We are a pipe service company that builds its own field equipment. Our crews need a tethered, segmented inspection robot that drives a camera through 3 inch lines where a push rod gives up at the elbows.

1. It runs in 3 inch schedule 40 pipe, 77.9 mm bore, and passes 90° long-radius elbows (114 mm centreline radius) that turn in any direction.
2. It climbs vertical stretches that are wet inside, with its tether behind it, and holds still there while the operator looks.
3. It travels at 0.1 m/s or more.
4. It works up to 12 m from the access point and sends a live picture, with its own light.
5. The pipes are drained but still wet, and crews work outdoors: IP65.
6. Our control box supplies 24 V and at most 24 W. It speaks RS-485 and takes balanced analogue video.
7. A dead robot must come out by its tether. Allow for a pull of 200 N, also where the tether bends into an elbow.
8. It weighs no more than 1.5 kg without tether and is no longer than 500 mm when laid straight, so that it fits our cases and access chambers.
9. We need 20 a year. This is a premium tool: a robot stuck in a customer's pipe costs us more than the robot does. The money should go into the machine and not into tooling.
10. Our small prototype workshop builds it. Twenty a year won't pay for production moulds for housings, and one fitter must be able to assemble it and change worn running parts with hand tools.

The designer's answer:

## What the riser and the elbow ask

At the 1.5 kg limit the robot weighs 14.7 N. I assume a friction coefficient of 0.3 on wet pipe and 0.7 on dry. A wet riser then needs at least 14.7 / 0.3 = 49 N of wheel pressure, and more for the tether.

The elbow's inner wall has a radius of 75 mm and its outer wall 153 mm. A rigid body 50 mm across can be at most 2 × √(153² − 125²) = 176 mm long in there. It would have to hold every motor, board and camera, with 14 mm a side left for sprung arms. That rules out a single carriage.

## A zigzag that presses on its own walls

I use four links whose three hinges are sprung to fold alternately. The chain braces itself between opposite walls and needs no arms. Each hinge shares its axis with a driven axle and two 50 mm wheels.

The inner links are 93 mm from axle to axle, and the end links 103 mm from axle to dome centre. With the 25 mm dome radius at each end, the straight length is 442 mm. A fifth link would make 535 mm, over the limit. Three links would leave two driven axles, and losing one at a gap would halve the drive.

## Meeting an elbow in any plane

The chain folds in one plane, so that plane must be turned to match each elbow. Powered sideways hinges would add motors to joints that are already full. Instead, each end carries two free-running domes on a cross axle, which a motor turns endlessly about the link. The domes walk round the wall and roll the whole robot.

The two pairs grip with 2 × 5.7 × 0.3 = 3.4 N when wet. Plain wheels would resist sideways with about 68 × 0.3 = 20 N, so the driven wheels are omni wheels with six free rollers each. An axle's two wheels are staggered by 30°, so that one stands on a roller while the other bridges a gap.

On dry pipe a dome pair asks for about 5.7 × 0.7 × 28 = 112 N mm. The roll motor gives 350 N mm.

## Wall pressure from springs alone

A motor in a hinge could adjust the pressure. Five motors at their 0.19 A limit already draw 5 × 0.19 × 24 = 22.8 W, and a sixth would pass 24 W. Torsion springs need no power.

The outer springs have 2 mm wire and 6.6 N mm per degree, and are slack at a fold of 100°. In the bore the outer hinges fold about 11.5°, which leaves 584 N mm. The middle spring gives about 208 N mm.

- Each dome pair: 584 / 103 = 5.7 N.
- Each inner link: (584 + 208) / 93 = 8.5 N.
- The three axles: 14.2 + 17.0 + 14.2 = 45.4 N toward the walls.

The wheels run 50 mm apart and touch the round wall at 48° to that direction, so the normal forces add up to 45.4 / 0.664 = 68 N. That grips with 20 N wet and 48 N dry.

## Motors that lie along the links

Only 39 mm is free between the rollers of a pair of wheels, and the 16 mm gearmotor is 50 mm long. It therefore lies lengthwise and drives the axle through a 1:1 mitre pair. This sets the inner pitch: 20.5 mm to the motor's face, 50 mm of motor, 0.7 mm of air and 21.8 mm for the next joint.

The second link carries two motors side by side and the third carries one. The rollers touch the round wall on their shoulders, so in the bore a wheel rolls on a radius of 19.5 + 5.5 × 0.664 = 23.2 mm. Three axles at 0.33 N m then push with 43 N, so on wet pipe the wheels slip before the motors stall. At 48 rpm the robot travels at 0.116 m/s.

At the 0.43 N m peak, the pin through the axle gear carries 430 / 6 = 72 N at each side of the shaft. It is rated 1.58 kN in double shear. The axle runs in two 686 bearings and in a bronze guard between them. The same gearmotor serves the roll units.

## Six wires through a turning joint

Supply, RS-485 and video must cross three hinges, each with 158° of travel or less. Loops outside would snag, and slip rings aren't needed for part of a turn. The wires run inside the spring and lie more than once round the axle's guard, in a gap of (14.4 − 7.5) / 2 = 3.45 mm. The loose coil opens and closes as the joint folds. Rubber sleeves grip the wires on both sides.

No wire crosses the endless roll axes. A magnet and a Hall switch give each its home position.

O-rings seal the drum registers, and V-rings seal the hinges, axle ends and roll shafts. Foam gaskets, cut at 1 mm, are squeezed to 0.6 mm under covers and hatches; screw inserts with 0.6 mm flanges stop the squeeze.

## Pulling out a dead robot

The tether's aramid cord is tied round a 3 mm steel pin, so the solder joints carry nothing. The pin bears on about 4.8 mm of resin in all: 200 / (3 × 4.8) = 14 MPa.

Entering a tight bend, the taut tether leaves the gland at up to 64°, which gives 180 N sideways. A brass liner takes this back into the sleeve. Where the sleeve's keel begins, 19.3 mm from the load, the liner alone would bear 180 × 19.3 / 38.2 = 91 MPa. Four M3 screws hold the sleeve in the link's two end walls.

The pull must stay below 0.12 m/s, because the wheels turn the motors and these must not generate more than the boards' suppressors stand.

## Twenty a year without housing moulds

Links, necks and covers are printed in resin, and the camera housing in ABS. Bores and faces that locate or seal in the links and necks are milled afterwards, so those places need stock and straight tool access. The links' resin bears 100 °C, as a loaded motor reaches 80 °C. Aluminium links would weigh more than twice as much.

Caps, hubs and shafts are turned and milled, and wheel plates are milled from plate. Gaskets and hatches are laser-cut, which needs no tool. Small moulds do pay for the rollers, 720 a year, and for the dome treads. The slim hinge V-ring isn't a stock size and needs a mould too.

Gearmotors, mitre gears, bearings, camera, gland and the other V-rings are bought.

## Building and opening it

1. Inserts and wear rings are bonded into the printed pieces.
2. Drive motors slide in through hatches and roll motors from the front, and each hub goes into its narrow drum with bearing and seals.
3. The links are joined and the springs laid in. The wires are laid while both drums are open.
4. Axles and gear caps follow. The spring cap goes on with the joint folded, which leaves the outer springs slack. The middle joint stops at 81.8°, so its spring keeps about 20 N mm.
5. The tether is spliced, tied and potted in its sleeve on the bench.
6. The camera head and the tether sleeve are screwed on, and covers, wheels and domes come last.

One M3 screw holds each wheel or dome. A wheel's hub also sits in medium-strength retaining compound and has to be pulled.

## Check against the brief

1. **Bore and elbow: to be tested.** The joints have the travel: a tighter bend of 100 mm radius asks for 66° one way and 47° the other, and the stops stand at 81.8° or more and at 55°. The camera must lie on the bend's outside. In the 114 mm elbow the line from axle to domes passes 95.6 mm from the bend's centre, and beside the end covers the inner wall lies at 79.8 mm, which leaves 15.8 mm below that line. An uncut cover reaches down 16.25 mm: it would overlap the wall by about 0.4 mm, slide and lift the domes. Both end covers are cut back to 12.75 mm there, and their closest edge stays about 2 mm off the wall. Elbows of one bore are beyond this robot. Rolling should work while it creeps; parked with a wheel on a roller gap, the domes may slip.
2. **Wet riser: to be tested.** The estimated 20 N of grip stands against 11.3 N of weight, which leaves about 9 N for the tether. That is in straight pipe: in an elbow the outer hinges fold further and their springs press less, so the grip there has to be worked out. There is no brake, so holding without power depends on the 231:1 reduction.
3. **Speed: to be measured.** Rated motor speed gives 0.116 m/s in the bore. The tether's copper and the boards' diodes can take almost 2 V of the 24 V, which leaves about 0.107 m/s against the 0.1 m/s asked. If it falls short, the gearheads need a lower ratio.
4. **Reach and picture:** the tether is 15 m long, and camera and lamp are fitted. Its drag round several elbows is to be tested.
5. **IP65: to be tested.**
6. **Supply: to be measured.** With all five motors at their limit, boards and camera bring the draw to about 1 A, which is the whole 24 W. Nothing is left for converter losses, so the motors' current limits must come down, or roll and wheel motors must take turns. RS-485 and balanced video are provided.
7. **200 N pull: not met yet.** At 64° the core of the nylon gland's M8 thread, 7 mm from the load, would bear about 180 × 7 / 21 = 60 MPa. Wet nylon yields at about 45 MPa, so a metal gland must take its place. The pull is then to be tested, above all at that angle.
8. **Mass and length:** 1.15 kg estimated, to be weighed; a tenth more still passes. Length met, 442 mm of the 500 mm allowed.
9. **Volume and cost:** the processes suit 20 a year. Cost is not worked out.
10. **Workshop: met for moulds, wheels and domes.** No housing needs a mould, and wheels and domes come off with hand tools. A worn roller means a new wheel, or drilling out six rivets. Hinge bearings, neck bearings and roll motor shafts are bonded in, and a way to free them with hand tools is still to be found. Whether one fitter can lay the hinge wires alone is to be tested.

design.py (build123d, millimetres) builds the pieces and their assembly, and ends with product, the parts list, where each made piece names the folder of its shop programs. Its other words: bodies: what moves as one, the first standing still; joins: how the copies of a body hold; joints: a tree, each at 0 in the pose drawn; stops: copies that meet at the end of a range; couples: gears, screws, belts and cables; rolls: how it runs on the floor; springs: their two ends; order: each copy with the way it comes from, and how far; show: about six seconds of the product at work; along: threaded on before the wire is fixed; yearly: how many are made in a year; spec: the ratings, loads, sizes and flows of such a product; drives: what moves each axis; harnesses: wires and cables with their ends, holds and runs, cut to length. Part 1 of 3:

FILE: design.py
"""Zigzag in-pipe inspection robot for 3 inch pipe: four links, three sprung joints with driven omni wheels, two roll units."""

import math
from functools import cache

from build123d import *


# Skeleton. A link's frame has X along it, Y along the axles and Z up.
INNER_PITCH = 93  # axle to axle
END_PITCH = 103  # axle to the middle of the domes
INNER_SLOPE = 40.5
WHEEL_R = 25
HUB_TURNS = (-15, 64, -32)  # of the three axles, seen from the near side
HOLE_SETS = (0, 1, 0, 1, 1, 0)  # an axle's two wheels take different holes of their hubs, which staggers the rollers
ROLL_TURNS = (-5, 0)
OUTER_SLACK, MIDDLE_SLACK = 100, 90  # folds at which the springs are slack
BACK_FOLD = 55  # fold against the spring at which the lugs of hub and cap meet; a bend of 1.28 bores, the camera on its outside, asks for 47
PEAK_STOP, VALLEY_STOP = 103, 81.8  # folds at which the links meet; a bend asks for 66 at most

# Fastening
M2_CLEAR, M2_LOOSE, M2_SINK, M2_RECESS = 2.2, 2.4, 4.5, 4.4
INSERT_D, INSERT_LONG, INSERT_HOLE, INSERT_DEEP = 3, 4, 3.2, 4.8  # brass inserts, bonded down on a step in their holes
FLANGE_D, FLANGED_LONG = 3.8, 4.4  # under a gasket the insert has a flange, on which the lid seats
GASKET, GASKET_FREE = 0.6, 1  # closed-cell EPDM foam, as high as that flange and as cut
GASKET_LAND, GASKET_RING = 2.2, 6.6
CORD, CORD_DEEP, CORD_WIDE = 1, 0.78, 1.3  # the O-rings and their radial grooves
LEAD, SHAFT_CHAMFER = 0.3, 0.5  # lead-in chamfers
HEX, HEX_PLAY = 4.5, 0.07  # drive hexagons, across flats
END_THREAD, END_HOLE = 7, 9  # M3 in the shafts' ends
WASHER_D, WASHER_T = 8, 0.5  # JIS B 1256 M3
LOCK_WASHER_D, LOCK_WASHER_T = 5.9, 0.7  # JIS B 1251 M3

# Ball bearings 686, 683 and 6705, ISO 15
BEARING_BORE, BEARING_D, BEARING_W, BEARING_LAND = 6, 13, 5, 8.2
JOURNAL = 5.99
NOSE_BEARING_D, NOSE_BEARING_W, NOSE_BEARING_LAND = 7, 3, 4.3  # takes the pinion's side load off the gearhead
NOSE_BALL, NOSE_BALLS_AT = 1.2, 2.5
RING_BORE, RING_D, RING_W, RING_LAND = 25, 32, 4, 27.2
BOND, PRESS = 0.02, 0.08  # play of a bonded seat, interference in acetal

# Joint. Heights are measured along the axle from the robot's middle.
DRUM_R, DRUM_BORE, DRUM_FACE, DRUM_LEAD = 18.5, 26, 17.2, 0.4
DRUM_PCD, DRUM_HOLES = 31.5, (25, 125, 235, 335)  # uneven, so that hub and caps go on one way only
DRUM_SEAL, HUB_SEAL_AT, CAP_SEAL_AT = 24, -1.6, 16.2  # the O-rings on the registers of hub and caps
NARROW_SIDE, JOINT_SEAL_D, HUB_EDGE = 6.5, 36, 0.6
WEAR_RING_D, WEAR_RING_T = 36.6, 0.3  # the stainless face on which the joint's V-ring runs
SEAL_STRETCH, LIP_T, LIP_PRESS = 0.96, 0.9, 0.5
HUB_BACK, HUB_FACE, HUB_SEAT, HUB_TOP = -8, 3.5, 28, 11.8
HUB_GROOVE, HUB_SLOT, SNAP_T, SNAP_D = 24.3, 0.7, 0.6, 27
HUB_WEB, HUB_RECESS, HUB_CEILING = (-2.1, 7), (12.2, 16), -4.5  # the web round the guard, and the room for the pinion under it
ARBOR_D, ARBOR_BORE, TROUGH_D, TROUGH_FLOOR = 16, 14.4, 23, -3.5  # the spring lies outside the arbor, the wires run inside it
KNEE_ROOM, KNEE_ARC, PINION_NOTCH = 0.9, 12, 14.8
WIRE_SLOT, SLOT_TURN, SLOT_ARC = 4, 130, 100  # the wires climb through the hub's web on a ramp
WIRE_WAY, WIRE_TURN, WIRE_R, WIRE_HIGH = 3.5, 135, 5.5, 16.3  # the channel that leads the wires past the pinion
GRIP_BORE, GRIP_D, GRIP_LONG, GRIP_AT = 2, 4, 5, 8  # a rubber sleeve on the wires, pressed into the hub's part of the channel
COIL_CAP_BORE, COIL_CAP_D, COIL_CAP_TOP, COIL_GATE, COIL_GATE_AT = 14.8, 16.2, 15.9, 42, 28.5  # fences the coil off from rims and circlip
BUNG_AT, BUNG_SEAT = 18, 3.6  # a second sleeve grips them behind the guide, and shuts the drum off from the bay
GUIDE_TURN, GUIDE_FROM, GUIDE_LONG, GUIDE_SLIDE = 20, (3, 5.8), 15, 8  # the wires lie round the guard in a coil; a guide leads them off on a tangent
GUIDE_WAY, GUIDE_WALL, GUIDE_FLOOR, GUIDE_AT, GUIDE_PLAY = 2.3, 0.8, 0.6, HUB_TOP + 0.3, 0.1
LUG_D, LUG_GAP, HUB_LUG, CAP_LUG = 24.7, 0.2, 60, 50  # the back stop's lugs and their arcs
GUARD_D, GUARD_BORE, GUARD_RELIEF, GUARD_LAND, GUARD_TO = 7.5, 6.03, 6.3, 2, 17  # the guard is also the axle's second bearing in the gear drum
CAP_LIP, CAP_ROOF, CAP_FACE, CAP_TOP, CAP_BOSS, CAP_EYE = 15, 17.5, 19, 25.7, 15, 6.6
GEAR_HOLLOW, WIRE_HOLLOW = 22.4, 17.2  # in the caps
AXLE_BEARING_AT = 19.8
SHIM_D, SHIM_T = 8, 0.3  # chosen from 0.1 to 0.6: one sets the gears' backlash, the other the axle's end play
SHIM_AT = AXLE_BEARING_AT - SHIM_T
CLIP_T, CLIP_GROOVE, CLIP_SLOT = 0.7, 5.7, 0.8  # DIN 471 6 x 0.7
# Wire, pitch, turns begun and hand. With 6.6 and 2.5 N mm a degree the springs press the driven wheels on a 77.9 bore with 68 N, and each pair of domes
# with 5.7 N. They bear 740 and 520 MPa in the pipe, and 1300 and 920 at the back stop.
OUTER_SPRING, MIDDLE_SPRING = (2, 2.05, 7, 1), (1.6, 1.95, 7, -1)  # a coil's gaps add up to less than its pegs' depth in their holes
HANDS = [spring[-1] for spring in (OUTER_SPRING, MIDDLE_SPRING, OUTER_SPRING)]
SPRING_R, SPRING_AT, SPRING_KNEE, SPRING_PEG = 9.8, -1.8, 3, 3.1
PEG_PLAY, PEG_DEEP, HUB_PEG_TURN, CAP_PEG_TURN = 0.1, 3, 90, 180
PEG_HOLE = OUTER_SPRING[0] + PEG_PLAY  # in the hub, which takes either spring
SPRING_PEG_AT = math.hypot(SPRING_R, SPRING_KNEE)

# Gearmotor and mitre gears
MOTOR_D, GEARHEAD_LONG, MOTOR_LONG = 16, 23, 50  # with the encoder in the motor's end cap
MOTOR_PILOT, MOTOR_HOLES, MOTOR_SHAFT, MOTOR_FLAT, MOTOR_REACH = 6, 12, 3, 1, 14
MOTOR_Y, MOTOR_AT, MOTOR_WAY = 9.5, 20.5, 16.3
MOUNT_T, MOUNT_W, MOUNT_LOW, MOUNT_HIGH, MOUNT_R, MOUNT_PILOT, MOUNT_NOSE = 3.5, 10, 8.6, 13.6, 2.5, 8.5, 6.7
MOUNT_HOLES = ((-2.5, 11), (2.5, 11))
MOUNT_WEB, MOTOR_RECESS, MOTOR_CLEAR = 1.7, 3.3, 1.8
MODULE, TEETH, FACE_WIDTH, BACKLASH = 0.8, 16, 2.7, 0.08
GEAR_BACK, GEAR_HUB, GEAR_PIN_AT, GEAR_PIN, GEAR_PIN_LONG = 10, 9, 8.4, 1.5, 8
PINION_SHIM_D = 5  # chosen like the axle's; it sets the pinion's place and passes its thrust to the bearing

# Inner links
LINK_HALF, LINK_TOP, LINK_ARCH, LINK_END, RAMP_END = 19, 22.5, 13.5, 21.8, 20
SEAM, SEAM_JOG = (0.4, 0.3), (24, 2)  # the line along the single link's back: width and depth, and its jog's length and step
LINK_WALL, BAY_FROM = 2.5, 27
COVER_Z, COVER_SEAT, INNER_COVER_SEAT, COVER_WALL, COVER_CORNER = 5, 2.2, 4, 1.3, 1.8
INNER_COVER = ((0, 44, 35), (4, 41.5, 34), (12, 37, 26))  # height, length, width
INNER_COVER_HOLES = (25, 29)
COVER_SILL = (INNER_COVER_HOLES[1] - GASKET_RING) / 2  # the openings under a cover end at its gasket's rings
POST_D = 5.4  # under the boards
HATCH_T, HATCH_CORNER = 1.9, 1
MOTOR_HATCH = ((-9.4, -14.8), (9.4, -14.8), (9.4, 22.4), (-9.4, 22.4))
MOTOR_HATCH_HOLES = ((0, -11.8), (0, 18.2))

# End links and roll units
END_HALF, END_FRONT, END_SIDE, END_BULGE, END_FLAT = 16.5, 69.5, 15.5, 23, 10.5
LUG_BEVEL = (3, 1.5)  # on the lug at the bulge's front
BELLY_HALF, END_SILL = 11, 14.2  # the belly is bevelled to clear the inner wall of a bend
ARM_LOW = 14.7  # the arm is relieved for the next link's hatch
END_BAY, END_WALL = (27.5, 63.9), 2.2
END_COVER = ((0, 47.5, 33), (2.5, 47, 32.5), (8.5, 38, 24.5))
END_COVER_CORNER, END_COVER_SHOULDER = 1, (41, 16.1, 6.8, 2.5)  # a round shoulder along the upper side: length, reach, height, radius
END_COVER_TRIM = (END_HALF - END_SILL, 3.5, 2.8)  # off the lower side, which would meet the inner wall of a bend
END_COVER_HOLES, END_COVER_X = (42, 10.4), 45.7
END_HATCH = ((-6.4, -15.5), (15.4, -15.5), (15.4, 14.1), (12.6, 15.5), (-6.4, 15.5))
END_HATCH_HOLES = ((8, -7), (8, 12))
END_WINDOW = (9.4, 27.6)  # under the hatch: the driver's way to the neck screws
TOP_HOLES = ((37, -8), (37, 8), (55.5, -8), (55.5, 8))  # for the camera
TOP_GASKET = ((25, -11.5), (59, -11.5), (59, 11.5), (25, 11.5))
TOP_WAY = (32, 9, 6)  # the wires' slot: place, length, width
NECK_R, NECK_STEP, NECK_NOSE_R, NECK_NOSE = 16, 77, 10.75, 94
NECK_HOLES = (5, 23)
CUP_FLANGE_D, CUP_FROM, CUP_FLANGE, CUP_PILOT, CUP_D, CUP_BORE, CUP_FLOOR = 27, 68.8, 2, 1.2, 18, 16.2, 1.7
NECK_RIM, NECK_RECESS, NECK_SEAL_SEAT = END_FRONT + 0.1, CUP_FLANGE_D + 0.4, CUP_FLANGE_D + 2 * CORD_WIDE
ROLL_MOTOR_AT, NECK_BEARING_AT = 77, 84
LEAD_TURN, LEAD_WAY, LEAD_REACH = 45, 6.6, 11.5  # the roll motor's leads point toward the board, and pass the front wall in a slot
NECK_CEILING, NECK_HEAD_ROOM, NECK_SHOULDER_R = 79, (7.8, 80.7), 5.5  # over the mount, and over its screws' heads
PORT_D, PLUG_SEAT, PLUG_D, PLUG_LONG = 2.1, 2.6, 3, 3  # the key's way to the roll shaft's set screw, and the rubber plug that shuts it
ROLL_BOSS, ROLL_BOSS_AT, ROLL_SCREW_AT, ROLL_HEX = 8.2, 79.2, 81.6, 9.3
CROSS_D, CROSS_FLATS, CROSS_HALF, SEAL_COLLAR_D, SEAL_COLLAR_BORE = 12, 9, 7.5, 12, 6.1
COLLAR_SEAL_AT, COUNTERFACE_D, COUNTERFACE_T = 96.5, 19, 0.5  # the V-ring runs on a shim ring DIN 988 13 x 19
MAGNET_D, MAGNET_T, MAGNET_R = 2, 1, 3  # marks the roll shaft's home, the cross axle parallel to the wheels' axles
HALL, HALL_R, HALL_LEG, HALL_PITCH = (1.5, 4, 3.15), 4.7, 0.4, 1.27  # flat TO-92
HALL_BEND, HALL_CRANK, HALL_TIPS = 1.8, 3.4, 5  # its legs are cranked out round the motor's corner
HALL_WAY = (-9.8, -4.2, -2.4, 2.4, 1.8)  # the slot for legs and leads in neck, mount and link
CROSS_SEAT = END_PITCH - CROSS_FLATS / 2
ROLL_END, ROLL_FLOOR = END_PITCH + CROSS_FLATS / 2 - 0.3, ROLL_MOTOR_AT + MOTOR_REACH + 1.5
DOME_SPHERE, DOME_FACE, DOME_RIM, DOME_EYE = 28, 11.5, 25, 15
CORE_SPHERE, CORE_STEP, CORE_LIP, CORE_EYE = 26, 9, 3.5, 11
DOME_BEARING_AT = 18.3  # so deep that the screw's head stays off the pipe when a dome rolls over its eye
CORE_KEYS, CORE_KEY_D, CORE_KEY_PCD = 8, 3, 22.4  # the tread runs through these holes
CROSS_END = DOME_BEARING_AT + BEARING_W + 0.05

# Omni wheels
WHEEL_Y, PLATE_T, PLATE_R, PLATE_EYE = 25, 3, 23.3, 16
PLATE_EDGE, PLATE_BEVEL = 0.3, 1  # the bevel keeps the spokes 0.7 off a 77.9 bore
ROLLERS, ROLLER_AT, ROLLER_LONG, ROLLER_GAP = 6, 19.5, 14, 0.4
ROLLER_SEAM = (0.3, 0.08)  # the mould's parting line round the crown: width and height
POCKET_R, NOTCH_R, NOTCH_AT = 1.7, 3, 25.2
SLEEVE_D, SLEEVE_BORE, SLEEVE_LONG = 4, 2.1, 14.5
PIN_D, PIN_LONG, PIN_SLOT = 2, 18, 19
RIVET_D, RIVET_HOLE = 2.4, 2.5
DISC_D, DISC_T, DISC_EDGE, DISC_PCD, DISC_SECOND = 26.5, 3.2, 1, 22, 30
DISC_AT = WHEEL_Y + PLATE_T
DISC_SEAT = DISC_AT + 0.5  # backs the V-ring
DISC_NECK, DISC_FROM = 8, CAP_TOP + 0.3  # the neck carries the V-ring and bears on the axle's shoulder
DISC_PILOT, DISC_WELL, PLATE_RECESS = 1, 13.5, (4.1, 1)
AXLE_END = DISC_AT + DISC_T - 0.3

# Camera head. Its frame starts at the nose, on the seam, and X looks ahead.
CAMERA_NOSE, CAMERA_TILT, CAMERA_HALF, CAMERA_HIGH, CAMERA_BEVEL = (100.6, 37.4), 8.3, 13, 8, 2.5
CAMERA_BACK, CAMERA_FOOT, CAMERA_THROAT, CAMERA_EDGE, CAMERA_HEEL = 24, 63.5, 3, 1.5, 1.5
CAMERA_WALL, LID_SEAT, LID_BOSS = 2, 2.2, 6.4
LID_HOLES = [(-16 - 19 * k, y) for k in range(4) for y in (-10.2, 10.2)]
MOUTH, WINDOW_T = (4, 17.4, 8.2), 1.5
PANE, PANE_SEAL, PANE_SEAL_FREE = (17.2, 7.8), 1, 1.5  # a closed ring of foam round its edge, as squeezed by housing and lid and as cut
EYE_D, EYE_LONG, EYE_Y, LAMP_Y = 7, 11, -3.5, 4.4
LAMP_AT = -13

# Tether
TETHER_D, TETHER_TILT, TETHER_MOUTH = 5, 13, (100, 34.7)
SHEATH_D, SHEATH_BORE, SHEATH_LONG, GLAND_D, GLAND_THREAD, GLAND_OUT = 12, 5.6, 70, 8, 5, 7
GLAND_FLATS = 11
BUSH_D, BUSH_LONG, BUSH_THREAD, GLAND_PITCH = 9.6, 10, 6.5, 1
LINER_D, LINER_LONG = 8, 38  # the bush runs on as a liner, and takes the tether's side pull back to the foot
FOOT_ROWS, FOOT_TRACK = (25.8, 65.3), 18.6  # four M3 screws, in the link's two end walls
FOOT_T, FOOT_WAIST, FOOT_BOSS, FOOT_TOE, KEEL_TO = 5, (8, 2.8), 8, 76, 88  # the waist lets the anchor pin in
FOOT_GASKET = ((25, -5.9), (59, -5.9), (59, 5.9), (25, 5.9))  # in a recess, so that the foot seats hard on the link
M3_CLEAR, M3_INSERT_D, M3_INSERT_LONG = 3.4, 4, 5
POT_W, POT_AT = 7, -47  # the potting chamber, open from the foot
ANCHOR_D, ANCHOR_LONG, ANCHOR_AT = 3, 12, (46.3, 21)  # the tether's aramid cord is tied round this pin

# Boards
BOARD_T, BOARD_CORNER = 1, 1
DRIVER_SOCKETS, SOCKET_ROW = {"J1": -12, "J2": -2, "J3": 7, "J4": 14}, 4.4
HOME_SOCKET = (9.8, -4.6)
CAMERA_SOCKETS = {"J1": (-13.7, 0), "J2": (13.2, -2.9), "J3": (13.2, 3.9)}
DRIVER_BOARD, DRIVER_HOLES = (36, 17), ((-15, -5.5), (15, -5.5))
CAMERA_BOARD, CAMERA_BOARD_HOLES = (34, 13.6), ((-7.3, 4.3), (7.3, -4.3))
INNER_BOARD_AT, END_BOARD_AT, CAMERA_BOARD_AT = (22, 2.5), (10.5, -3.5), (-48, -3)

# Frames within a link
NEAR, FAR = Rot(90, 0, 0), Rot(-90, 0, 0)  # Z along -Y, and along +Y
ABOUT = Rot(0, 0, 180)
OVER = Rot(180, 0, 0)
AHEAD = Plane.YZ.location  # Z along the link, X across it
OTHER_END = Pos(INNER_PITCH, 0, 0) * ABOUT
MOTOR_LINE = Pos(0, -MOTOR_Y, 0) * AHEAD
INNER_COVER_FACE = Pos(INNER_PITCH / 2, -LINK_HALF, COVER_Z) * NEAR
INNER_BOARD = Pos(INNER_PITCH / 2, -INNER_BOARD_AT[0], INNER_BOARD_AT[1]) * NEAR
GRIP = Pos(0, HUB_CEILING - WIRE_WAY / 2, 0) * NEAR * Rot(0, 0, WIRE_TURN) * Pos(WIRE_R, -GRIP_AT) * FAR  # Z along the wires, toward the hub's slot
# The wires' coil has the hand of the joint's spring. By hand: under the wire guide's mouth, X along the wires; and its sleeve, Z toward the bay
GUIDES = {hand: NEAR * Rot(0, 0, hand * GUIDE_TURN) * Pos(GUIDE_FROM[0], -hand * GUIDE_FROM[1], GUIDE_AT) for hand in (-1, 1)}
BUNGS = {hand: guide * Pos(BUNG_AT, 0, GUIDE_FLOOR + GUIDE_WAY / 2) * AHEAD for hand, guide in GUIDES.items()}
MOUNT_FACE = MOTOR_LINE * Pos(0, 0, MOTOR_AT - MOUNT_T)
MOTOR_HATCH_FACE = MOTOR_LINE * Pos(0, 0, INNER_PITCH - LINK_END)
END_COVER_FACE = Pos(END_COVER_X, END_SIDE, 0) * ABOUT * NEAR
END_BOARD = Pos(END_COVER_X, *END_BOARD_AT) * ABOUT * NEAR
END_HATCH_FACE = Pos(LINK_END, 0, 0) * AHEAD * OVER
END_TOP_FACE = Pos(0, 0, END_HALF)
NECK_FACE = Pos(0, 0, CUP_FROM + CUP_FLANGE) * OVER
ROLL_MOTOR = Pos(0, 0, ROLL_MOTOR_AT) * Rot(0, 0, -LEAD_TURN)  # its leads leave along Y
PORT = Pos(0, 0, ROLL_SCREW_AT) * AHEAD
PLUG = PORT * Pos(0, 0, NECK_NOSE_R - PLUG_LONG - 0.2)
MAGNET_SEAT = Pos(-MAGNET_R, 0, ROLL_SCREW_AT) * ABOUT * AHEAD
HALL_SEAT = Pos(-HALL_R - HALL[0] / 2, 0, ROLL_SCREW_AT - HALL[2] / 2)
CAMERA = Pos(CAMERA_NOSE[0], 0, CAMERA_NOSE[1]) * Rot(0, -CAMERA_TILT, 0)
CAMERA_BOARD_FACE = CAMERA * Pos(CAMERA_BOARD_AT[0], 0, CAMERA_BOARD_AT[1])
TETHER = Pos(TETHER_MOUTH[0], 0, TETHER_MOUTH[1]) * Rot(0, -TETHER_TILT, 0) * AHEAD
ANCHOR = Pos(ANCHOR_AT[0], 0, ANCHOR_AT[1]) * NEAR
# Cable ties: the frame on the bundle's middle, X along it, and how far its bridge reaches down
WIDE_TIE = (Pos(40.5, -15.8, 14.9) * Rot(0, 0, 90) * OVER, 5.5)
NARROW_TIE = (Pos(37, -13.5, -5), 7)
END_TIES = [(Pos(x, 8, 10.3) * Rot(0, 0, 90) * OVER, 4.5) for x in (61, 58.5)]
UP = (Align.CENTER, Align.CENTER, Align.MIN)
DOWN = (Align.CENTER, Align.CENTER, Align.MAX)


def polar(radius, degrees):
    return radius * math.cos(math.radians(degrees)), radius * math.sin(math.radians(degrees))


def drum_tangent(x, z):
    """Where a line from this point touches the drum, on the point's side of the link."""
    return polar(DRUM_R, math.degrees(math.atan2(z, x) + math.copysign(math.acos(DRUM_R / math.hypot(x, z)), z)))


def circle_of(diameter, count, first=0):
    return [polar(diameter / 2, first + 360 * k / count) for k in range(count)]


def corners(size):
    return [(x * size[0] / 2, y * size[1] / 2) for x, y in ((-1, -1), (1, -1), (1, 1), (-1, 1))]


def spots(face, points, height=0):
    return [face * Pos(x, y, height) for x, y in points]


def lift(height):
    return Pos(0, 0, height)


DRUM_SCREWS = [polar(DRUM_PCD / 2, turn) for turn in DRUM_HOLES]
HUB_PEG, CAP_PEG = polar(SPRING_PEG_AT, HUB_PEG_TURN), polar(SPRING_PEG_AT, CAP_PEG_TURN)
REGISTER_R, CORD_FLOOR = DRUM_BORE / 2 - BOND, DRUM_BORE + BOND - 2 * CORD_DEEP
MOTOR_SCREWS = circle_of(MOTOR_HOLES, 2, 90)
ROLL_MOTOR_SCREWS = circle_of(MOTOR_HOLES, 2, 90 - LEAD_TURN)
FOOT_HOLES = [(x, side * FOOT_TRACK / 2) for x in FOOT_ROWS for side in (-1, 1)]
RIVETS = circle_of(2 * ROLLER_AT, ROLLERS)
DISC_SCREWS = circle_of(DISC_PCD, 3)
DISC_HOLES = circle_of(DISC_PCD, 3, DISC_SECOND) + DISC_SCREWS
CORE_KEY_HOLES = circle_of(CORE_KEY_PCD, CORE_KEYS, 180 / CORE_KEYS)
ROLLER_TURNS = [360 * (k + 0.5) / ROLLERS for k in range(ROLLERS)]


# Sketches and features that several pieces share


def outline(place, points, radius=0):
    """A closed polygon on a plane, with round corners if a radius is given."""
    with BuildSketch(Plane(place) if isinstance(place, Location) else place) as sketch:
        area = sum(a[0] * b[1] - a[1] * b[0] for a, b in zip(points, [*points[1:], points[0]]))
        Polygon(*(points if area > 0 else points[::-1]), align=None)
        if radius:
            fillet(sketch.vertices(), radius)
    return sketch.sketch


def window(place, x0, x1, y0, y1, radius=0):
    return outline(place, [(x0, y0), (x1, y0), (x1, y1), (x0, y1)], radius)


def half_section(points):
    """Radii and heights of a piece that is round about Z."""
    return outline(Plane.XZ, points)


def bore(places, diameter, start, end, mode=Mode.SUBTRACT):
    """A round hole, or a boss, between two heights at each place."""
    with Locations(*[place * lift(start) for place in places]):
        Cylinder(diameter / 2, end - start, align=UP, mode=mode)


def sector(inside, outside, start, end, height):
    """A part of a ring between two diameters and two angles."""
    low, high = sorted((start, end))
    with BuildSketch(Plane.XY.offset(height)) as sketch:
        with BuildLine():
            inner, outer = CenterArc((0, 0), inside / 2, low, high - low), CenterArc((0, 0), outside / 2, low, high - low)
            Line(inner @ 0, outer @ 0)
            Line(inner @ 1, outer @ 1)
        make_face()
    return sketch.sketch


def groove(inside, outside, start, end):
    revolve(window(Plane.XZ, inside / 2, outside / 2, start, end), Axis.Z, mode=Mode.SUBTRACT)


def cord_room(middle):
    return middle - CORD_WIDE / 2, middle + CORD_WIDE / 2


def insert_holes(face, points, deep=INSERT_DEEP):
    bore(spots(face, points), INSERT_HOLE, -INSERT_LONG, 0)
    bore(spots(face, points), M2_CLEAR, -deep, 0)


def blind_threads(places, diameter, pitch, thread, hole):
    """Tapped holes below the places, ending in the tap drill's point."""
    core = (diameter - pitch) / 2
    with BuildPart(mode=Mode.PRIVATE) as tap:
        revolve(half_section([(0, 0), (diameter / 2, 0), (diameter / 2, -thread), (core, -thread), (core, 0.6 * core - hole), (0, -hole)]), Axis.Z)
    with Locations(*places):
        add(tap.part, mode=Mode.SUBTRACT)


def hexagon_end(place, long):
    with BuildSketch(Plane(place)) as waste:
        Circle(BEARING_BORE)
        RegularPolygon((HEX - HEX_PLAY) / 2, 6, major_radius=False, mode=Mode.SUBTRACT)
    extrude(waste.sketch, long, mode=Mode.SUBTRACT)


def v_ring(shaft, outside, high, thick=0.5):
    """A face seal that is stretched onto its shaft: the back on z = 0, the lip at z = high."""
    r, lip, body = SEAL_STRETCH * shaft / 2, outside / 2, 0.4 * high
    with BuildPart() as seal:
        revolve(half_section([(r, 0), (lip - 0.2, 0), (lip - 0.2, body), (r + 1.2 * thick, body), (lip, high - thick),
                              (lip - 0.3 * thick, high), (lip - 0.7 * thick, high), (r, body + 0.6 * thick)]), Axis.Z)
    return seal.part


def mount_outline(place, play=0):
    half = MOUNT_W / 2 + play
    with BuildSketch(Plane(place)) as sketch:
        with Locations((0, MOUNT_W / 2 - MOUNT_LOW)):
            Rectangle(2 * half, MOUNT_LOW + MOUNT_HIGH - MOUNT_W / 2 + play, align=(Align.CENTER, Align.MIN))
            Circle(half)
        fillet(sketch.vertices().group_by(Axis.Y)[-1], MOUNT_R)
    return sketch.sketch


# Links


def tie_bridge(place, high):
    side = [(-3.1, -high), (-3.1, -1.1), (3.1, -1.1), (3.1, -high), (1.6, -high), (1.6, -2.4), (-1.6, -2.4), (-1.6, -high)]
    extrude(outline(place * NEAR, side), 1, both=True)


def cap_room(axis):
    bore([axis], 2 * DRUM_R + 0.6, DRUM_FACE, LINK_HALF)
    extrude(window(axis * lift(DRUM_FACE), -DRUM_R, 10, -LINK_TOP, LINK_TOP), LINK_HALF - DRUM_FACE, mode=Mode.SUBTRACT)


def bore_mouth(face):  # leads the O-ring in
    with Locations(face):
        Cone(DRUM_BORE / 2, DRUM_BORE / 2 + DRUM_LEAD, DRUM_LEAD, align=DOWN, mode=Mode.SUBTRACT)


def spring_drum(end, hand):
    """The narrow drum: seats for wear ring, bearing and cap, wire way and inserts"""
    axis, shoulder = end * NEAR, NARROW_SIDE + RING_W
    cap_room(axis)
    bore([axis], 2 * DRUM_R + 0.4, NARROW_SIDE, NARROW_SIDE + WEAR_RING_T)
    bore([axis], RING_D + BOND, NARROW_SIDE, shoulder)
    bore([axis], SNAP_D + 2, shoulder, shoulder + 1)
    bore([axis], DRUM_BORE + BOND, shoulder, DRUM_FACE)
    bore_mouth(axis * lift(DRUM_FACE))
    half = GUIDE_WAY / 2 + GUIDE_WALL + GUIDE_PLAY
    extrude(window(end * GUIDES[hand], 0, GUIDE_LONG, -half, half), CAP_LIP - GUIDE_AT + GUIDE_PLAY, mode=Mode.SUBTRACT)
    bore([end * BUNGS[hand]], GUIDE_WAY + 0.5, GUIDE_LONG - BUNG_AT, 0)
    bore([end * BUNGS[hand]], BUNG_SEAT, 0, 2 * GRIP_LONG)
    insert_holes(axis * lift(DRUM_FACE), DRUM_SCREWS)


def wire_way(place, far):
    """From the guard's side up past the pinion, and along under the link's back"""
    x, z = polar(WIRE_R, WIRE_TURN)
    with BuildSketch(Plane(place)) as sketch:
        with BuildLine():
            FilletPolyline((x, z), (x + WIRE_HIGH - z, WIRE_HIGH), (far, WIRE_HIGH), radius=10)
            offset(amount=WIRE_WAY / 2)
        make_face()
    return sketch.sketch


def gear_drum(end):
    """The wide drum with its motor's cradle, wire way, hatch and board seat"""
    axis = end * NEAR
    cap_room(axis)
    bore([axis], DRUM_BORE + BOND, 0, DRUM_FACE)
    bore_mouth(axis * lift(DRUM_FACE))
    bore_mouth(axis * OVER)
    bore(spots(axis, DRUM_SCREWS), M2_LOOSE, 0, DRUM_FACE)
    bore([end * MOTOR_LINE], MOUNT_PILOT + BOND, GEAR_BACK, MOTOR_AT)
    bore(spots(end * INNER_BOARD, DRIVER_HOLES), POST_D, -3, 0, Mode.ADD)
    bore([end * MOTOR_LINE], MOTOR_WAY, MOTOR_AT - 0.3, INNER_PITCH - LINK_END)
    extrude(mount_outline(end * MOUNT_FACE, 0.3), INNER_PITCH - LINK_END - MOTOR_AT + MOUNT_T, mode=Mode.SUBTRACT)
    extrude(wire_way(axis * lift(-HUB_CEILING), BAY_FROM + 3), WIRE_WAY, mode=Mode.SUBTRACT)
    extrude(window(end * INNER_COVER_FACE, -17.5, 17.5, 4.5, COVER_SILL, 1.5), -LINK_WALL - 5, mode=Mode.SUBTRACT)
    extrude(window(end * INNER_COVER_FACE, -9.2, 9.2, 8, LINK_TOP - LINK_WALL - COVER_Z, 1.5), -LINK_WALL - 5, mode=Mode.SUBTRACT)
    tie_bridge(end * WIDE_TIE[0], WIDE_TIE[1])
    insert_holes(end * MOUNT_FACE, MOUNT_HOLES)
    insert_holes(end * MOTOR_HATCH_FACE, MOTOR_HATCH_HOLES, INSERT_LONG)
    insert_holes(end * INNER_BOARD, DRIVER_HOLES)


@cache
def inner_link_body():
    """Two drums, a raised back and an arched belly; hollow above the motors, with a cover's seat on each side."""
    middle = INNER_PITCH / 2
    arch = (middle**2 + LINK_ARCH**2 - DRUM_R**2) / (2 * (DRUM_R - LINK_ARCH))
    low = polar(DRUM_R, -math.degrees(math.acos(middle / (arch + DRUM_R))))
    high = drum_tangent(RAMP_END, LINK_TOP)
    with BuildPart() as body:
        with BuildSketch(Plane.XZ) as side:
            with BuildLine():
                ThreePointArc(high, (-DRUM_R, 0), low)
                ThreePointArc(low, (middle, -LINK_ARCH), (INNER_PITCH - low[0], low[1]))
                ThreePointArc((INNER_PITCH - low[0], low[1]), (INNER_PITCH + DRUM_R, 0), (INNER_PITCH - high[0], high[1]))
                Polyline((INNER_PITCH - high[0], high[1]), (INNER_PITCH - RAMP_END, LINK_TOP), (RAMP_END, LINK_TOP), high)
            make_face()
            fillet(side.vertices().group_by(Axis.Y)[-1], 40)
        extrude(amount=LINK_HALF, both=True)
        inside, roof = LINK_HALF - LINK_WALL, LINK_TOP - LINK_WALL
        half = [(inside, 3), (inside, 16.7), (13, 16.7), (13, roof)]
        extrude(outline(Pos(BAY_FROM, 0, 0) * AHEAD, half + [(-y, z) for y, z in half[::-1]], 1), INNER_PITCH - 2 * BAY_FROM, mode=Mode.SUBTRACT)
        extrude(window(FAR, -LINK_END, LINK_END, -30, 30), LINK_HALF, mode=Mode.SUBTRACT)  # room for the next link's drum
        for end in (Pos(), OTHER_END):
            insert_holes(end * INNER_COVER_FACE, corners(INNER_COVER_HOLES))
    return body.part


def make_twin_link():
    with BuildPart() as link:
        add(inner_link_body())
        extrude(window(OTHER_END * FAR, -LINK_END, LINK_END, -30, 30), LINK_HALF, mode=Mode.SUBTRACT)
        gear_drum(Pos())
        gear_drum(OTHER_END)
    return link.part


def make_single_link():
    with BuildPart() as link:
        add(inner_link_body())
        extrude(window(OTHER_END * FAR * lift(-NARROW_SIDE), -LINK_END, LINK_END, -30, 30), 2 * LINK_HALF, mode=Mode.SUBTRACT)
        gear_drum(Pos())
        spring_drum(OTHER_END, HANDS[1])
        extrude(window(OTHER_END * INNER_COVER_FACE, -18.5, 18.5, -COVER_SILL, COVER_SILL, 2), 1 - LINK_HALF, mode=Mode.SUBTRACT)  # wiring bay
        tie_bridge(OTHER_END * NARROW_TIE[0], NARROW_TIE[1])
        jog = (INNER_PITCH - SEAM_JOG[0]) / 2
        half = [(LINK_END, NARROW_SIDE), (jog - 1, NARROW_SIDE), (jog + 1, NARROW_SIDE - SEAM_JOG[1])]
        seam = half + [(INNER_PITCH - x, y) for x, y in half[::-1]]  # a groove in one printed piece
        extrude(outline(lift(LINK_TOP), seam + [(x, y - SEAM[0]) for x, y in seam[::-1]]), -SEAM[1], mode=Mode.SUBTRACT)
    return link.part


@cache
def end_link_body():
    high, low = drum_tangent(LINK_END, END_HALF), drum_tangent(LINK_END, -ARM_LOW)
    shoulder, inside = LINK_HALF - 1.5, END_HALF - END_WALL
    with BuildPart() as link:
        section = [(END_SIDE, END_HALF), (-shoulder, END_HALF), (-END_BULGE, END_FLAT), (-END_BULGE, -END_FLAT), (-BELLY_HALF, -END_HALF), (BELLY_HALF, -END_HALF), (END_SIDE, -END_SILL)]
        extrude(outline(Pos(LINK_END, 0, 0) * AHEAD, section), END_FRONT - LINK_END)
        extrude(outline(Plane.XY, [(LINK_END, -shoulder), (LINK_END, -END_BULGE), (LINK_END + 5.5, -END_BULGE)]), END_HALF, both=True, mode=Mode.SUBTRACT)
        for height in (7.5, -7.5 - END_HALF):  # the front bevel leaves a lug in the middle
            extrude(outline(lift(height), [(END_FRONT, -shoulder), (END_FRONT, -END_BULGE), (END_FRONT - 4.5, -END_BULGE)]), END_HALF, mode=Mode.SUBTRACT)
        extrude(outline(Pos(END_FRONT, -END_BULGE), [(0, 0), (-LUG_BEVEL[0], 0), (0, LUG_BEVEL[1])]), END_HALF, both=True, mode=Mode.SUBTRACT)
        with BuildSketch(Plane(NEAR * lift(NARROW_SIDE))):
            with BuildLine():
                ThreePointArc(high, (-DRUM_R, 0), low)
                Polyline(low, (LINK_END, -ARM_LOW), (LINK_END, END_HALF), high)
            make_face()
        extrude(amount=shoulder - NARROW_SIDE)
        bay = [(END_SIDE + 2, inside), (-16.3, inside), (END_WALL - END_BULGE, 9.5), (END_WALL - END_BULGE, -9.1), (-10.4, -inside), (5, -inside),
               (7, 2 - inside), (END_SIDE + 2, 2 - inside)]  # for motor and board
        extrude(outline(Pos(END_BAY[0], 0, 0) * AHEAD, bay, 1), END_BAY[1] - END_BAY[0], mode=Mode.SUBTRACT)
        for place in spots(END_BOARD, DRIVER_HOLES):
            extrude(window(place, -3.6, 3.6, -5, 2.7, 1), -INSERT_DEEP - 0.9)
        spring_drum(Pos(), HANDS[0])
        bore([AHEAD], MOTOR_WAY + 0.5, END_BAY[0] - 1, END_FRONT)
        front = AHEAD * lift(END_FRONT)
        for slot in (window(front, *HALL_WAY), window(front * Rot(0, 0, -LEAD_TURN), -LEAD_WAY / 2, LEAD_WAY / 2, 0, LEAD_REACH, 1.5)):
            extrude(slot, END_BAY[1] - END_FRONT, mode=Mode.SUBTRACT)
        bore([AHEAD], CUP_D + 0.2, CUP_FROM - CUP_PILOT - 0.3, END_FRONT)
        bore([AHEAD], NECK_SEAL_SEAT, CUP_FROM, END_FRONT)
        bore(spots(AHEAD, corners(NECK_HOLES)), M2_LOOSE, END_BAY[1] - 1, END_FRONT)
        extrude(outline(END_HATCH_FACE, corners(END_WINDOW), 2), LINK_END - END_BAY[0] - 1, mode=Mode.SUBTRACT)
        with BuildSketch(Plane(END_TOP_FACE * Pos(TOP_WAY[0], 0))):
            SlotOverall(*TOP_WAY[1:])
        extrude(amount=-3, mode=Mode.SUBTRACT)
        insert_holes(END_COVER_FACE, corners(END_COVER_HOLES))
        insert_holes(END_HATCH_FACE, END_HATCH_HOLES)
        insert_holes(END_BOARD, DRIVER_HOLES)
    return link.part


def make_end_link():
    with BuildPart() as link:
        add(end_link_body())
        bore(spots(END_TOP_FACE, TOP_HOLES), 5.6, -INSERT_DEEP - 0.9, -1, Mode.ADD)
        insert_holes(END_TOP_FACE, TOP_HOLES)
        tie_bridge(*END_TIES[0])
    return link.part


def make_rear_end_link():
    """The tether's screws go into the two end walls, so that its pull passes the roof by"""
    places = spots(END_TOP_FACE, FOOT_HOLES)
    with BuildPart() as bosses:
        bore(places, FOOT_BOSS, -M3_INSERT_LONG - 1.7, -1, Mode.ADD)
        extrude(window(END_TOP_FACE, *END_BAY, -END_SIDE, END_SIDE), -END_HALF, mode=Mode.INTERSECT)
    with BuildPart() as link:
        add(end_link_body())
        add(bosses.part)
        bore(places, M3_INSERT_D + 0.2, -M3_INSERT_LONG, 0)
        bore(places, M3_CLEAR - 0.2, -M3_INSERT_LONG - 0.8, 0)
        tie_bridge(*END_TIES[1])
    return link.part


def make_roll_neck():
    seat = CUP_FROM + CUP_FLANGE
    with BuildPart() as neck:
        outside = [(NECK_R, NECK_RIM), (NECK_R, NECK_STEP), (NECK_NOSE_R, NECK_STEP + 0.5), (NECK_NOSE_R, NECK_NOSE)]
        inside = [((BEARING_D + BOND) / 2, NECK_NOSE), ((BEARING_D + BOND) / 2, NECK_BEARING_AT), (NECK_SHOULDER_R, NECK_BEARING_AT), (NECK_SHOULDER_R, NECK_HEAD_ROOM[1]),
                  NECK_HEAD_ROOM, (NECK_HEAD_ROOM[0], NECK_CEILING), (CUP_D / 2 + 0.1, NECK_CEILING), (CUP_D / 2 + 0.1, seat), (NECK_RECESS / 2, seat),
                  (NECK_RECESS / 2, NECK_RIM)]
        with BuildSketch(Plane.XZ) as section:
            Polygon(*outside, *inside, align=None)
            fillet([v for v in section.vertices() if v.X > NECK_NOSE_R - 0.1 and abs(v.Y - NECK_STEP) < 1], 1.5)
            fillet(section.vertices().group_by(Axis.Y)[-1].sort_by(Axis.X)[-1], 0.5)
        revolve(axis=Axis.Z)
        bore([lift(NECK_NOSE)], COUNTERFACE_D + 0.1, -COUNTERFACE_T, 0)
        extrude(window(lift(seat), *HALL_WAY), NECK_CEILING - seat, mode=Mode.SUBTRACT)
        extrude(window(HALL_SEAT, -HALL[0] / 2, HALL_R, -HALL[1] / 2 - 0.1, HALL[1] / 2 + 0.1), HALL[2], mode=Mode.SUBTRACT)  # the home sensor's pocket
        bore([PORT], PORT_D, 0, NECK_R)
        bore([PLUG], PLUG_SEAT, 0, NECK_R)
        insert_holes(NECK_FACE, corners(NECK_HOLES))
    return neck.part


# Covers, hatches and gaskets


def cover_body(rows, trim, wall=0, corner=COVER_CORNER):
    """A hipped lid through three rectangles, each trimmed on its lower side; with a wall, the room inside it."""
    with BuildPart(mode=Mode.PRIVATE) as body:
        for k, (height, long, wide) in enumerate(rows):
            shrink = wall * (2, 2.2, 1.2)[k]
            with BuildSketch(Plane((0, trim[k] / 2, height - wall * (0, 0.3, 1)[k]), (1, 0, 0))):
                RectangleRounded(long - shrink, wide - trim[k] - shrink, 1.2 if wall else (corner, corner, COVER_CORNER)[k])
        loft(ruled=True)
    return body.part


def board_cover(rows, holes, seat, trim=(0, 0, 0), corner=COVER_CORNER, shoulder=None):
    places = spots(Pos(), corners(holes))
    with BuildPart() as room:
        add(cover_body(rows, trim, COVER_WALL))
        bore(places, M2_RECESS + 2, 0, rows[-1][0])
    with BuildPart() as cover:
        add(cover_body(rows, trim, corner=corner))
        fillet(cover.edges().group_by(Axis.Z)[-1], 1.3)
        if shoulder:
            add(shoulder)
        add(room.part, mode=Mode.SUBTRACT)
        bore(places, M2_RECESS, seat, rows[-1][0])
        bore(places, M2_LOOSE, 0, seat)
    return cover.part


def make_inner_cover():
    return board_cover(INNER_COVER, INNER_COVER_HOLES, INNER_COVER_SEAT)


def make_end_cover():
    long, reach, high, radius = END_COVER_SHOULDER
    with BuildPart() as shoulder:
        extrude(window(Plane.XY, -long / 2, long / 2, 0, reach, radius + 0.5), high)
        fillet(shoulder.edges().group_by(Axis.Z)[-1], radius)
    return board_cover(END_COVER, END_COVER_HOLES, COVER_SEAT, END_COVER_TRIM, END_COVER_CORNER, shoulder.part)


def frame_gasket(points, holes, corner):
    """A narrow land all round, and a ring that shuts off each insert's flange"""
    edge = outline(Plane.XY, points, corner)
    with BuildSketch() as opening:
        add(outline(Plane.XY, points))
        offset(amount=-GASKET_LAND, kind=Kind.INTERSECTION)
        fillet(opening.vertices(), 1)
        with Locations(*holes):
            Circle(GASKET_RING / 2, mode=Mode.SUBTRACT)
    with BuildPart() as gasket:
        extrude(edge, GASKET_FREE)
        extrude(opening.sketch, GASKET_FREE, both=True, mode=Mode.SUBTRACT)
        bore(spots(Pos(), holes), FLANGE_D, 0, GASKET_FREE)
    return gasket.part


def make_inner_cover_gasket():
    return frame_gasket(corners(INNER_COVER[0][1:]), corners(INNER_COVER_HOLES), COVER_CORNER)


def make_end_cover_gasket():
    return frame_gasket([(x, max(y, -END_SILL)) for x, y in corners(END_COVER[0][1:])], corners(END_COVER_HOLES), END_COVER_CORNER)


def make_top_gasket():
    return frame_gasket(TOP_GASKET, TOP_HOLES, 2)


def make_foot_gasket():
    with BuildPart() as gasket:
        with BuildSketch():
            add(outline(Plane.XY, FOOT_GASKET, 2))
            offset(outline(Plane.XY, FOOT_GASKET, GASKET_LAND + 1), -GASKET_LAND, mode=Mode.SUBTRACT)
        extrude(amount=GASKET_FREE)
    return gasket.part


def hatch(points, holes):
    with BuildPart() as plate:
        extrude(outline(Plane.XY, points, HATCH_CORNER), HATCH_T)
        with Locations(*spots(lift(HATCH_T), holes)):
            CounterSinkHole(M2_CLEAR / 2, M2_SINK / 2, counter_sink_angle=90)
    return plate.part


def make_motor_hatch():
    return hatch(MOTOR_HATCH, MOTOR_HATCH_HOLES)


def make_end_hatch():
    return hatch(END_HATCH, END_HATCH_HOLES)


def make_motor_hatch_gasket():
    return frame_gasket(MOTOR_HATCH, MOTOR_HATCH_HOLES, HATCH_CORNER)


def make_end_hatch_gasket():
    x, y = END_WINDOW[0] / 2 - 0.5, END_WINDOW[1] / 2 - 0.5
    with BuildPart() as gasket:
        extrude(outline(Plane.XY, END_HATCH, HATCH_CORNER), GASKET_FREE)
        extrude(window(Plane.XY, -x, x, -y, y, 1.5), GASKET_FREE, mode=Mode.SUBTRACT)
        bore(spots(Pos(), END_HATCH_HOLES), FLANGE_D, 0, GASKET_FREE)
    return gasket.part

# Joints


def cap_body(hollow):
    """The flange seats on the drum's face; an O-ring seals the register."""
    seat, floor = (BEARING_D + BOND) / 2, AXLE_BEARING_AT + BEARING_W
    revolve(half_section([
        (REGISTER_R - LEAD, CAP_LIP), (REGISTER_R, CAP_LIP + LEAD), (REGISTER_R, DRUM_FACE), (DRUM_R, DRUM_FACE),
        (DRUM_R, CAP_FACE), (CAP_BOSS / 2 + 0.8, CAP_FACE), (CAP_BOSS / 2, CAP_FACE + 0.8), (CAP_BOSS / 2, CAP_TOP - LEAD), (CAP_BOSS / 2 - LEAD, CAP_TOP),
        (CAP_EYE / 2, CAP_TOP), (CAP_EYE / 2, floor + 0.2), (seat - 1, floor + 0.2), (seat - 1, floor), (seat, floor), (seat, CAP_ROOF + LEAD),
        (seat + LEAD, CAP_ROOF), *hollow]), Axis.Z)
    groove(CORD_FLOOR, DRUM_BORE, *cord_room(CAP_SEAL_AT))
    with Locations(*spots(lift(CAP_FACE), DRUM_SCREWS)):
        CounterSinkHole(M2_CLEAR / 2, M2_SINK / 2, counter_sink_angle=90)


def make_drum_cap():
    with BuildPart() as cap:
        cap_body([(GEAR_HOLLOW / 2 - 2, CAP_ROOF), (GEAR_HOLLOW / 2, CAP_LIP)])
    return cap.part


def cap_lug(hand):
    """The angles of the lug's stop face and of its back, counted from the wire way."""
    stop = 180 - BACK_FOLD - HUB_LUG / 2
    return hand * stop, hand * (stop - CAP_LUG)


def spring_cap(spring):
    """Takes the spring's upper peg, and carries one lug of the back stop."""
    wire, *_, hand = spring
    with BuildPart() as cap:
        cap_body([(WIRE_HOLLOW / 2 - 1, CAP_ROOF), (WIRE_HOLLOW / 2, CAP_LIP)])
        extrude(sector(TROUGH_D, 2 * (REGISTER_R - LEAD), *cap_lug(hand), HUB_TOP + LUG_GAP), CAP_LIP - HUB_TOP - LUG_GAP)
        bore([Pos(*CAP_PEG, CAP_LIP)], wire + PEG_PLAY, 0, PEG_DEEP)
    return cap.part


def make_outer_spring_cap():
    return spring_cap(OUTER_SPRING)


def make_middle_spring_cap():
    return spring_cap(MIDDLE_SPRING)


def make_joint_hub():
    """Joins the two drums. The spring lies in its trough, round an arbor that keeps the coil off the wires."""
    journal, eye, snap = RING_BORE / 2, (GUARD_D + BOND) / 2, NARROW_SIDE + RING_W
    with BuildPart() as hub:
        revolve(half_section([
            (HUB_RECESS[1] / 2, HUB_BACK), (REGISTER_R - LEAD, HUB_BACK), (REGISTER_R, HUB_BACK + LEAD), (REGISTER_R, 0), (DRUM_R, 0), (DRUM_R, HUB_FACE - HUB_EDGE),
            (DRUM_R - HUB_EDGE, HUB_FACE), (HUB_SEAT / 2, HUB_FACE), (HUB_SEAT / 2, NARROW_SIDE - SHAFT_CHAMFER), (HUB_SEAT / 2 - SHAFT_CHAMFER, NARROW_SIDE), (journal, NARROW_SIDE),
            (journal, HUB_TOP - LEAD), (LUG_D / 2, HUB_TOP), (ARBOR_BORE / 2 + SHAFT_CHAMFER, HUB_TOP), (ARBOR_BORE / 2, HUB_TOP - SHAFT_CHAMFER), (ARBOR_BORE / 2, HUB_WEB[1]),
            (eye, HUB_WEB[1]), (eye, HUB_WEB[0]), (HUB_RECESS[0] / 2, HUB_WEB[0]), (HUB_RECESS[1] / 2, HUB_CEILING)]), Axis.Z)
        groove(HUB_GROOVE, RING_BORE, snap, snap + HUB_SLOT)
        groove(CORD_FLOOR, DRUM_BORE, *cord_room(HUB_SEAL_AT))
        groove(ARBOR_D, TROUGH_D, TROUGH_FLOOR, HUB_TOP)
        extrude(sector(TROUGH_D, LUG_D, -HUB_LUG / 2, HUB_LUG / 2, HUB_TOP), CAP_LIP - HUB_TOP - LUG_GAP)
        extrude(knee_room(), -KNEE_ROOM, mode=Mode.SUBTRACT)
        bore([Pos(*HUB_PEG)], PEG_HOLE, HUB_BACK, TROUGH_FLOOR)
        bore(spots(Pos(), DRUM_SCREWS), 2, 0, HUB_FACE)
        extrude(window(lift(HUB_CEILING), 0, DRUM_R, -PINION_NOTCH / 2, PINION_NOTCH / 2), HUB_BACK - HUB_CEILING, mode=Mode.SUBTRACT)
        extrude(wire_way(lift(HUB_CEILING) * OVER, DRUM_R), WIRE_WAY, mode=Mode.SUBTRACT)
        extrude(wire_slot(), HUB_BACK - HUB_WEB[1], mode=Mode.SUBTRACT)
    return hub.part


def knee_room():
    with BuildSketch(Plane.XY.offset(TROUGH_FLOOR)) as sketch:
        with BuildLine(mode=Mode.PRIVATE):
            arc = CenterArc((0, 0), (ARBOR_D + TROUGH_D) / 4, HUB_PEG_TURN - KNEE_ARC / 2, KNEE_ARC)
        SlotArc(arc, (TROUGH_D - ARBOR_D) / 2 - 0.2)
    return sketch.sketch


def wire_slot():
    with BuildSketch(Plane.XY.offset(HUB_WEB[1])) as sketch:
        with BuildLine(mode=Mode.PRIVATE):
            arc = CenterArc((0, 0), (ARBOR_BORE - WIRE_SLOT) / 2 - 0.1, SLOT_TURN - SLOT_ARC / 2, SLOT_ARC)
        SlotArc(arc, WIRE_SLOT)
    return sketch.sketch


def make_joint_v_ring():
    """Slimmer than any stock V-ring of its size."""
    return v_ring(HUB_SEAT, JOINT_SEAL_D, NARROW_SIDE - HUB_FACE + LIP_PRESS, LIP_T)


def make_wear_ring():
    return ring(RING_D + 0.2, WEAR_RING_D, WEAR_RING_T)


def make_wire_guide():
    """A trough that stands still with the spring drum, so that the hub and the spring turn under the wires without touching them."""
    half = GUIDE_WAY / 2 + GUIDE_WALL
    with BuildPart() as guide:
        extrude(window(Plane.XY, 0, GUIDE_LONG, -half, half), CAP_LIP - GUIDE_AT - GUIDE_PLAY)
        extrude(window(lift(GUIDE_FLOOR), 0, GUIDE_LONG, -GUIDE_WAY / 2, GUIDE_WAY / 2), CAP_LIP, mode=Mode.SUBTRACT)
        mouth = guide.edges().filter_by(Axis.Z).group_by(Axis.X)[0]
        fillet(mouth.sort_by(Axis.Y)[1:3], GUIDE_WALL / 2)
    return guide.part


def make_coil_cap():
    """Sits astride the wire guide."""
    roof = CAP_LIP - GUIDE_PLAY
    with BuildPart() as cap:
        bore([Pos()], COIL_CAP_D, GUIDE_AT, COIL_CAP_TOP, Mode.ADD)
        bore([Pos()], COIL_CAP_BORE, GUIDE_AT, roof)
        bore([Pos()], GUARD_D + 0.7, roof, COIL_CAP_TOP)
        extrude(sector(GUARD_D, 2 * COIL_CAP_D, -COIL_GATE / 2, COIL_GATE / 2, GUIDE_AT), roof - GUIDE_AT, mode=Mode.SUBTRACT)
    return cap.part


def make_axle_guard():
    with BuildPart() as guard:
        bore([Pos()], GUARD_D, HUB_BACK, GUARD_TO, Mode.ADD)
        chamfer(guard.edges().group_by(Axis.Z)[-1], LEAD)
        bore([Pos()], GUARD_BORE, HUB_BACK, GUARD_TO)
        bore([Pos()], GUARD_RELIEF, GUARD_LAND, GUARD_TO)
    return guard.part


def make_wheel_axle():
    r, clip = JOURNAL / 2, SHIM_AT - CLIP_SLOT
    with BuildPart() as axle:
        revolve(half_section([
            (0, -AXLE_END), (r - SHAFT_CHAMFER, -AXLE_END), (r, SHAFT_CHAMFER - AXLE_END), (r, clip), (CLIP_GROOVE / 2, clip), (CLIP_GROOVE / 2, SHIM_AT),
            (r, SHIM_AT), (r, AXLE_END - SHAFT_CHAMFER), (r - SHAFT_CHAMFER, AXLE_END), (0, AXLE_END)]), Axis.Z)
        for end in (Pos(), OVER):
            hexagon_end(end * lift(DISC_FROM), AXLE_END - DISC_FROM)
            blind_threads([end * lift(AXLE_END)], 3, 0.5, END_THREAD, END_HOLE)
        bore([lift(-MOTOR_Y - GEAR_PIN_AT) * AHEAD], GEAR_PIN, -r, r)
    return axle.part


def spring_coil(fold, turns, hand):
    """Where the coil starts, a knee past the peg in the hub, and how many degrees it runs at this fold."""
    knee = math.degrees(math.atan2(SPRING_KNEE, SPRING_R))
    return HUB_PEG_TURN + hand * knee, turns * 360 - fold + hand * (CAP_PEG_TURN - 180 - HUB_PEG_TURN) - 2 * knee


def torsion_spring(fold, wire, pitch, turns, hand):
    """A coil with a peg along the axle at each end."""
    start, degrees = spring_coil(fold, turns, hand)
    coil = Rot(0, 0, start) * lift(SPRING_AT) * Edge.make_helix(pitch, pitch * degrees / 360, SPRING_R, lefthand=hand < 0)
    slope, peg = math.atan2(pitch, 2 * math.pi * SPRING_R), Vector(0, 0, SPRING_PEG)
    knees = [(Vector((coil % end).X, (coil % end).Y).normalized() + Vector(0, 0, math.tan(math.pi / 4 + slope / 2))) * SPRING_KNEE for end in (0, 1)]
    low, high = coil @ 0 - knees[0], coil @ 1 + knees[1]
    with BuildPart() as spring:
        with BuildLine() as path:
            Line(low - peg, low)
            TangentArc(low, coil @ 0, tangent=peg)
            add(coil)
            TangentArc(coil @ 1, high, tangent=coil % 1)
            Line(high, high + peg)
        with BuildSketch(Plane(low - peg)):
            Circle(wire / 2)
        sweep(path=path.wire())
    return spring.part


def make_outer_spring():
    return torsion_spring(PEAK_FOLD, *OUTER_SPRING)


def make_middle_spring():
    return torsion_spring(VALLEY_FOLD, *MIDDLE_SPRING)


def make_motor_mount():
    with BuildPart() as mount:
        extrude(mount_outline(Pos()), MOUNT_T)
        bore([Pos()], MOUNT_PILOT, -MOUNT_NOSE, 0, Mode.ADD)
        chamfer(mount.edges().group_by(Axis.Z)[0], LEAD)
        bore([lift(-MOUNT_NOSE)], NOSE_BEARING_D + BOND, 0, NOSE_BEARING_W)
        bore([Pos()], MOTOR_PILOT + BOND, -MOUNT_NOSE, MOUNT_T)
        bore(spots(Pos(), MOUNT_HOLES), M2_LOOSE, 0, MOUNT_T)
        bore(spots(Pos(), MOTOR_SCREWS), MOTOR_CLEAR, 0, MOUNT_T)
        bore(spots(Pos(), MOTOR_SCREWS), MOTOR_RECESS, 0, MOUNT_T - MOUNT_WEB)
    return mount.part


# Roll units


def make_roll_mount():
    rim, seat, top = CUP_FROM - CUP_PILOT, CUP_FROM + CUP_FLANGE, ROLL_MOTOR_AT + CUP_FLOOR
    with BuildPart() as mount:
        revolve(half_section([
            (CUP_BORE / 2 + 0.2, rim), (CUP_D / 2 - LEAD, rim), (CUP_D / 2, rim + LEAD), (CUP_D / 2, CUP_FROM),
            (CUP_FLANGE_D / 2 - LEAD, CUP_FROM), (CUP_FLANGE_D / 2, CUP_FROM + LEAD), (CUP_FLANGE_D / 2, seat), (CUP_D / 2, seat),
            (CUP_D / 2, top - LEAD), (CUP_D / 2 - LEAD, top), ((MOTOR_PILOT + BOND) / 2, top), ((MOTOR_PILOT + BOND) / 2, ROLL_MOTOR_AT),
            (CUP_BORE / 2, ROLL_MOTOR_AT), (CUP_BORE / 2, rim + 0.2)]), Axis.Z)
        bore(spots(Pos(), corners(NECK_HOLES)), M2_CLEAR, CUP_FROM, seat)
        extrude(window(lift(rim), *HALL_WAY), top - rim, mode=Mode.SUBTRACT)
        bore(spots(Pos(), ROLL_MOTOR_SCREWS), MOTOR_CLEAR, ROLL_MOTOR_AT, top)
    return mount.part


def make_roll_shaft():
    r, socket = JOURNAL / 2, (MOTOR_SHAFT + BOND) / 2
    with BuildPart() as shaft:
        revolve(half_section([
            (socket + LEAD, ROLL_BOSS_AT), (ROLL_BOSS / 2 - LEAD, ROLL_BOSS_AT), (ROLL_BOSS / 2, ROLL_BOSS_AT + LEAD), (ROLL_BOSS / 2, NECK_BEARING_AT), (r, NECK_BEARING_AT),
            (r, ROLL_END - SHAFT_CHAMFER), (r - SHAFT_CHAMFER, ROLL_END), (0, ROLL_END), (0, ROLL_FLOOR + 0.9), (socket, ROLL_FLOOR), (socket, ROLL_BOSS_AT + LEAD)]), Axis.Z)
        hexagon_end(lift(ROLL_END - ROLL_HEX), ROLL_HEX)
        blind_threads([lift(ROLL_END)], 3, 0.5, END_THREAD, END_HOLE)
        bore([PORT], 3, 0, ROLL_BOSS)
        bore([MAGNET_SEAT], MAGNET_D + 0.05, 0, ROLL_BOSS)
    return shaft.part
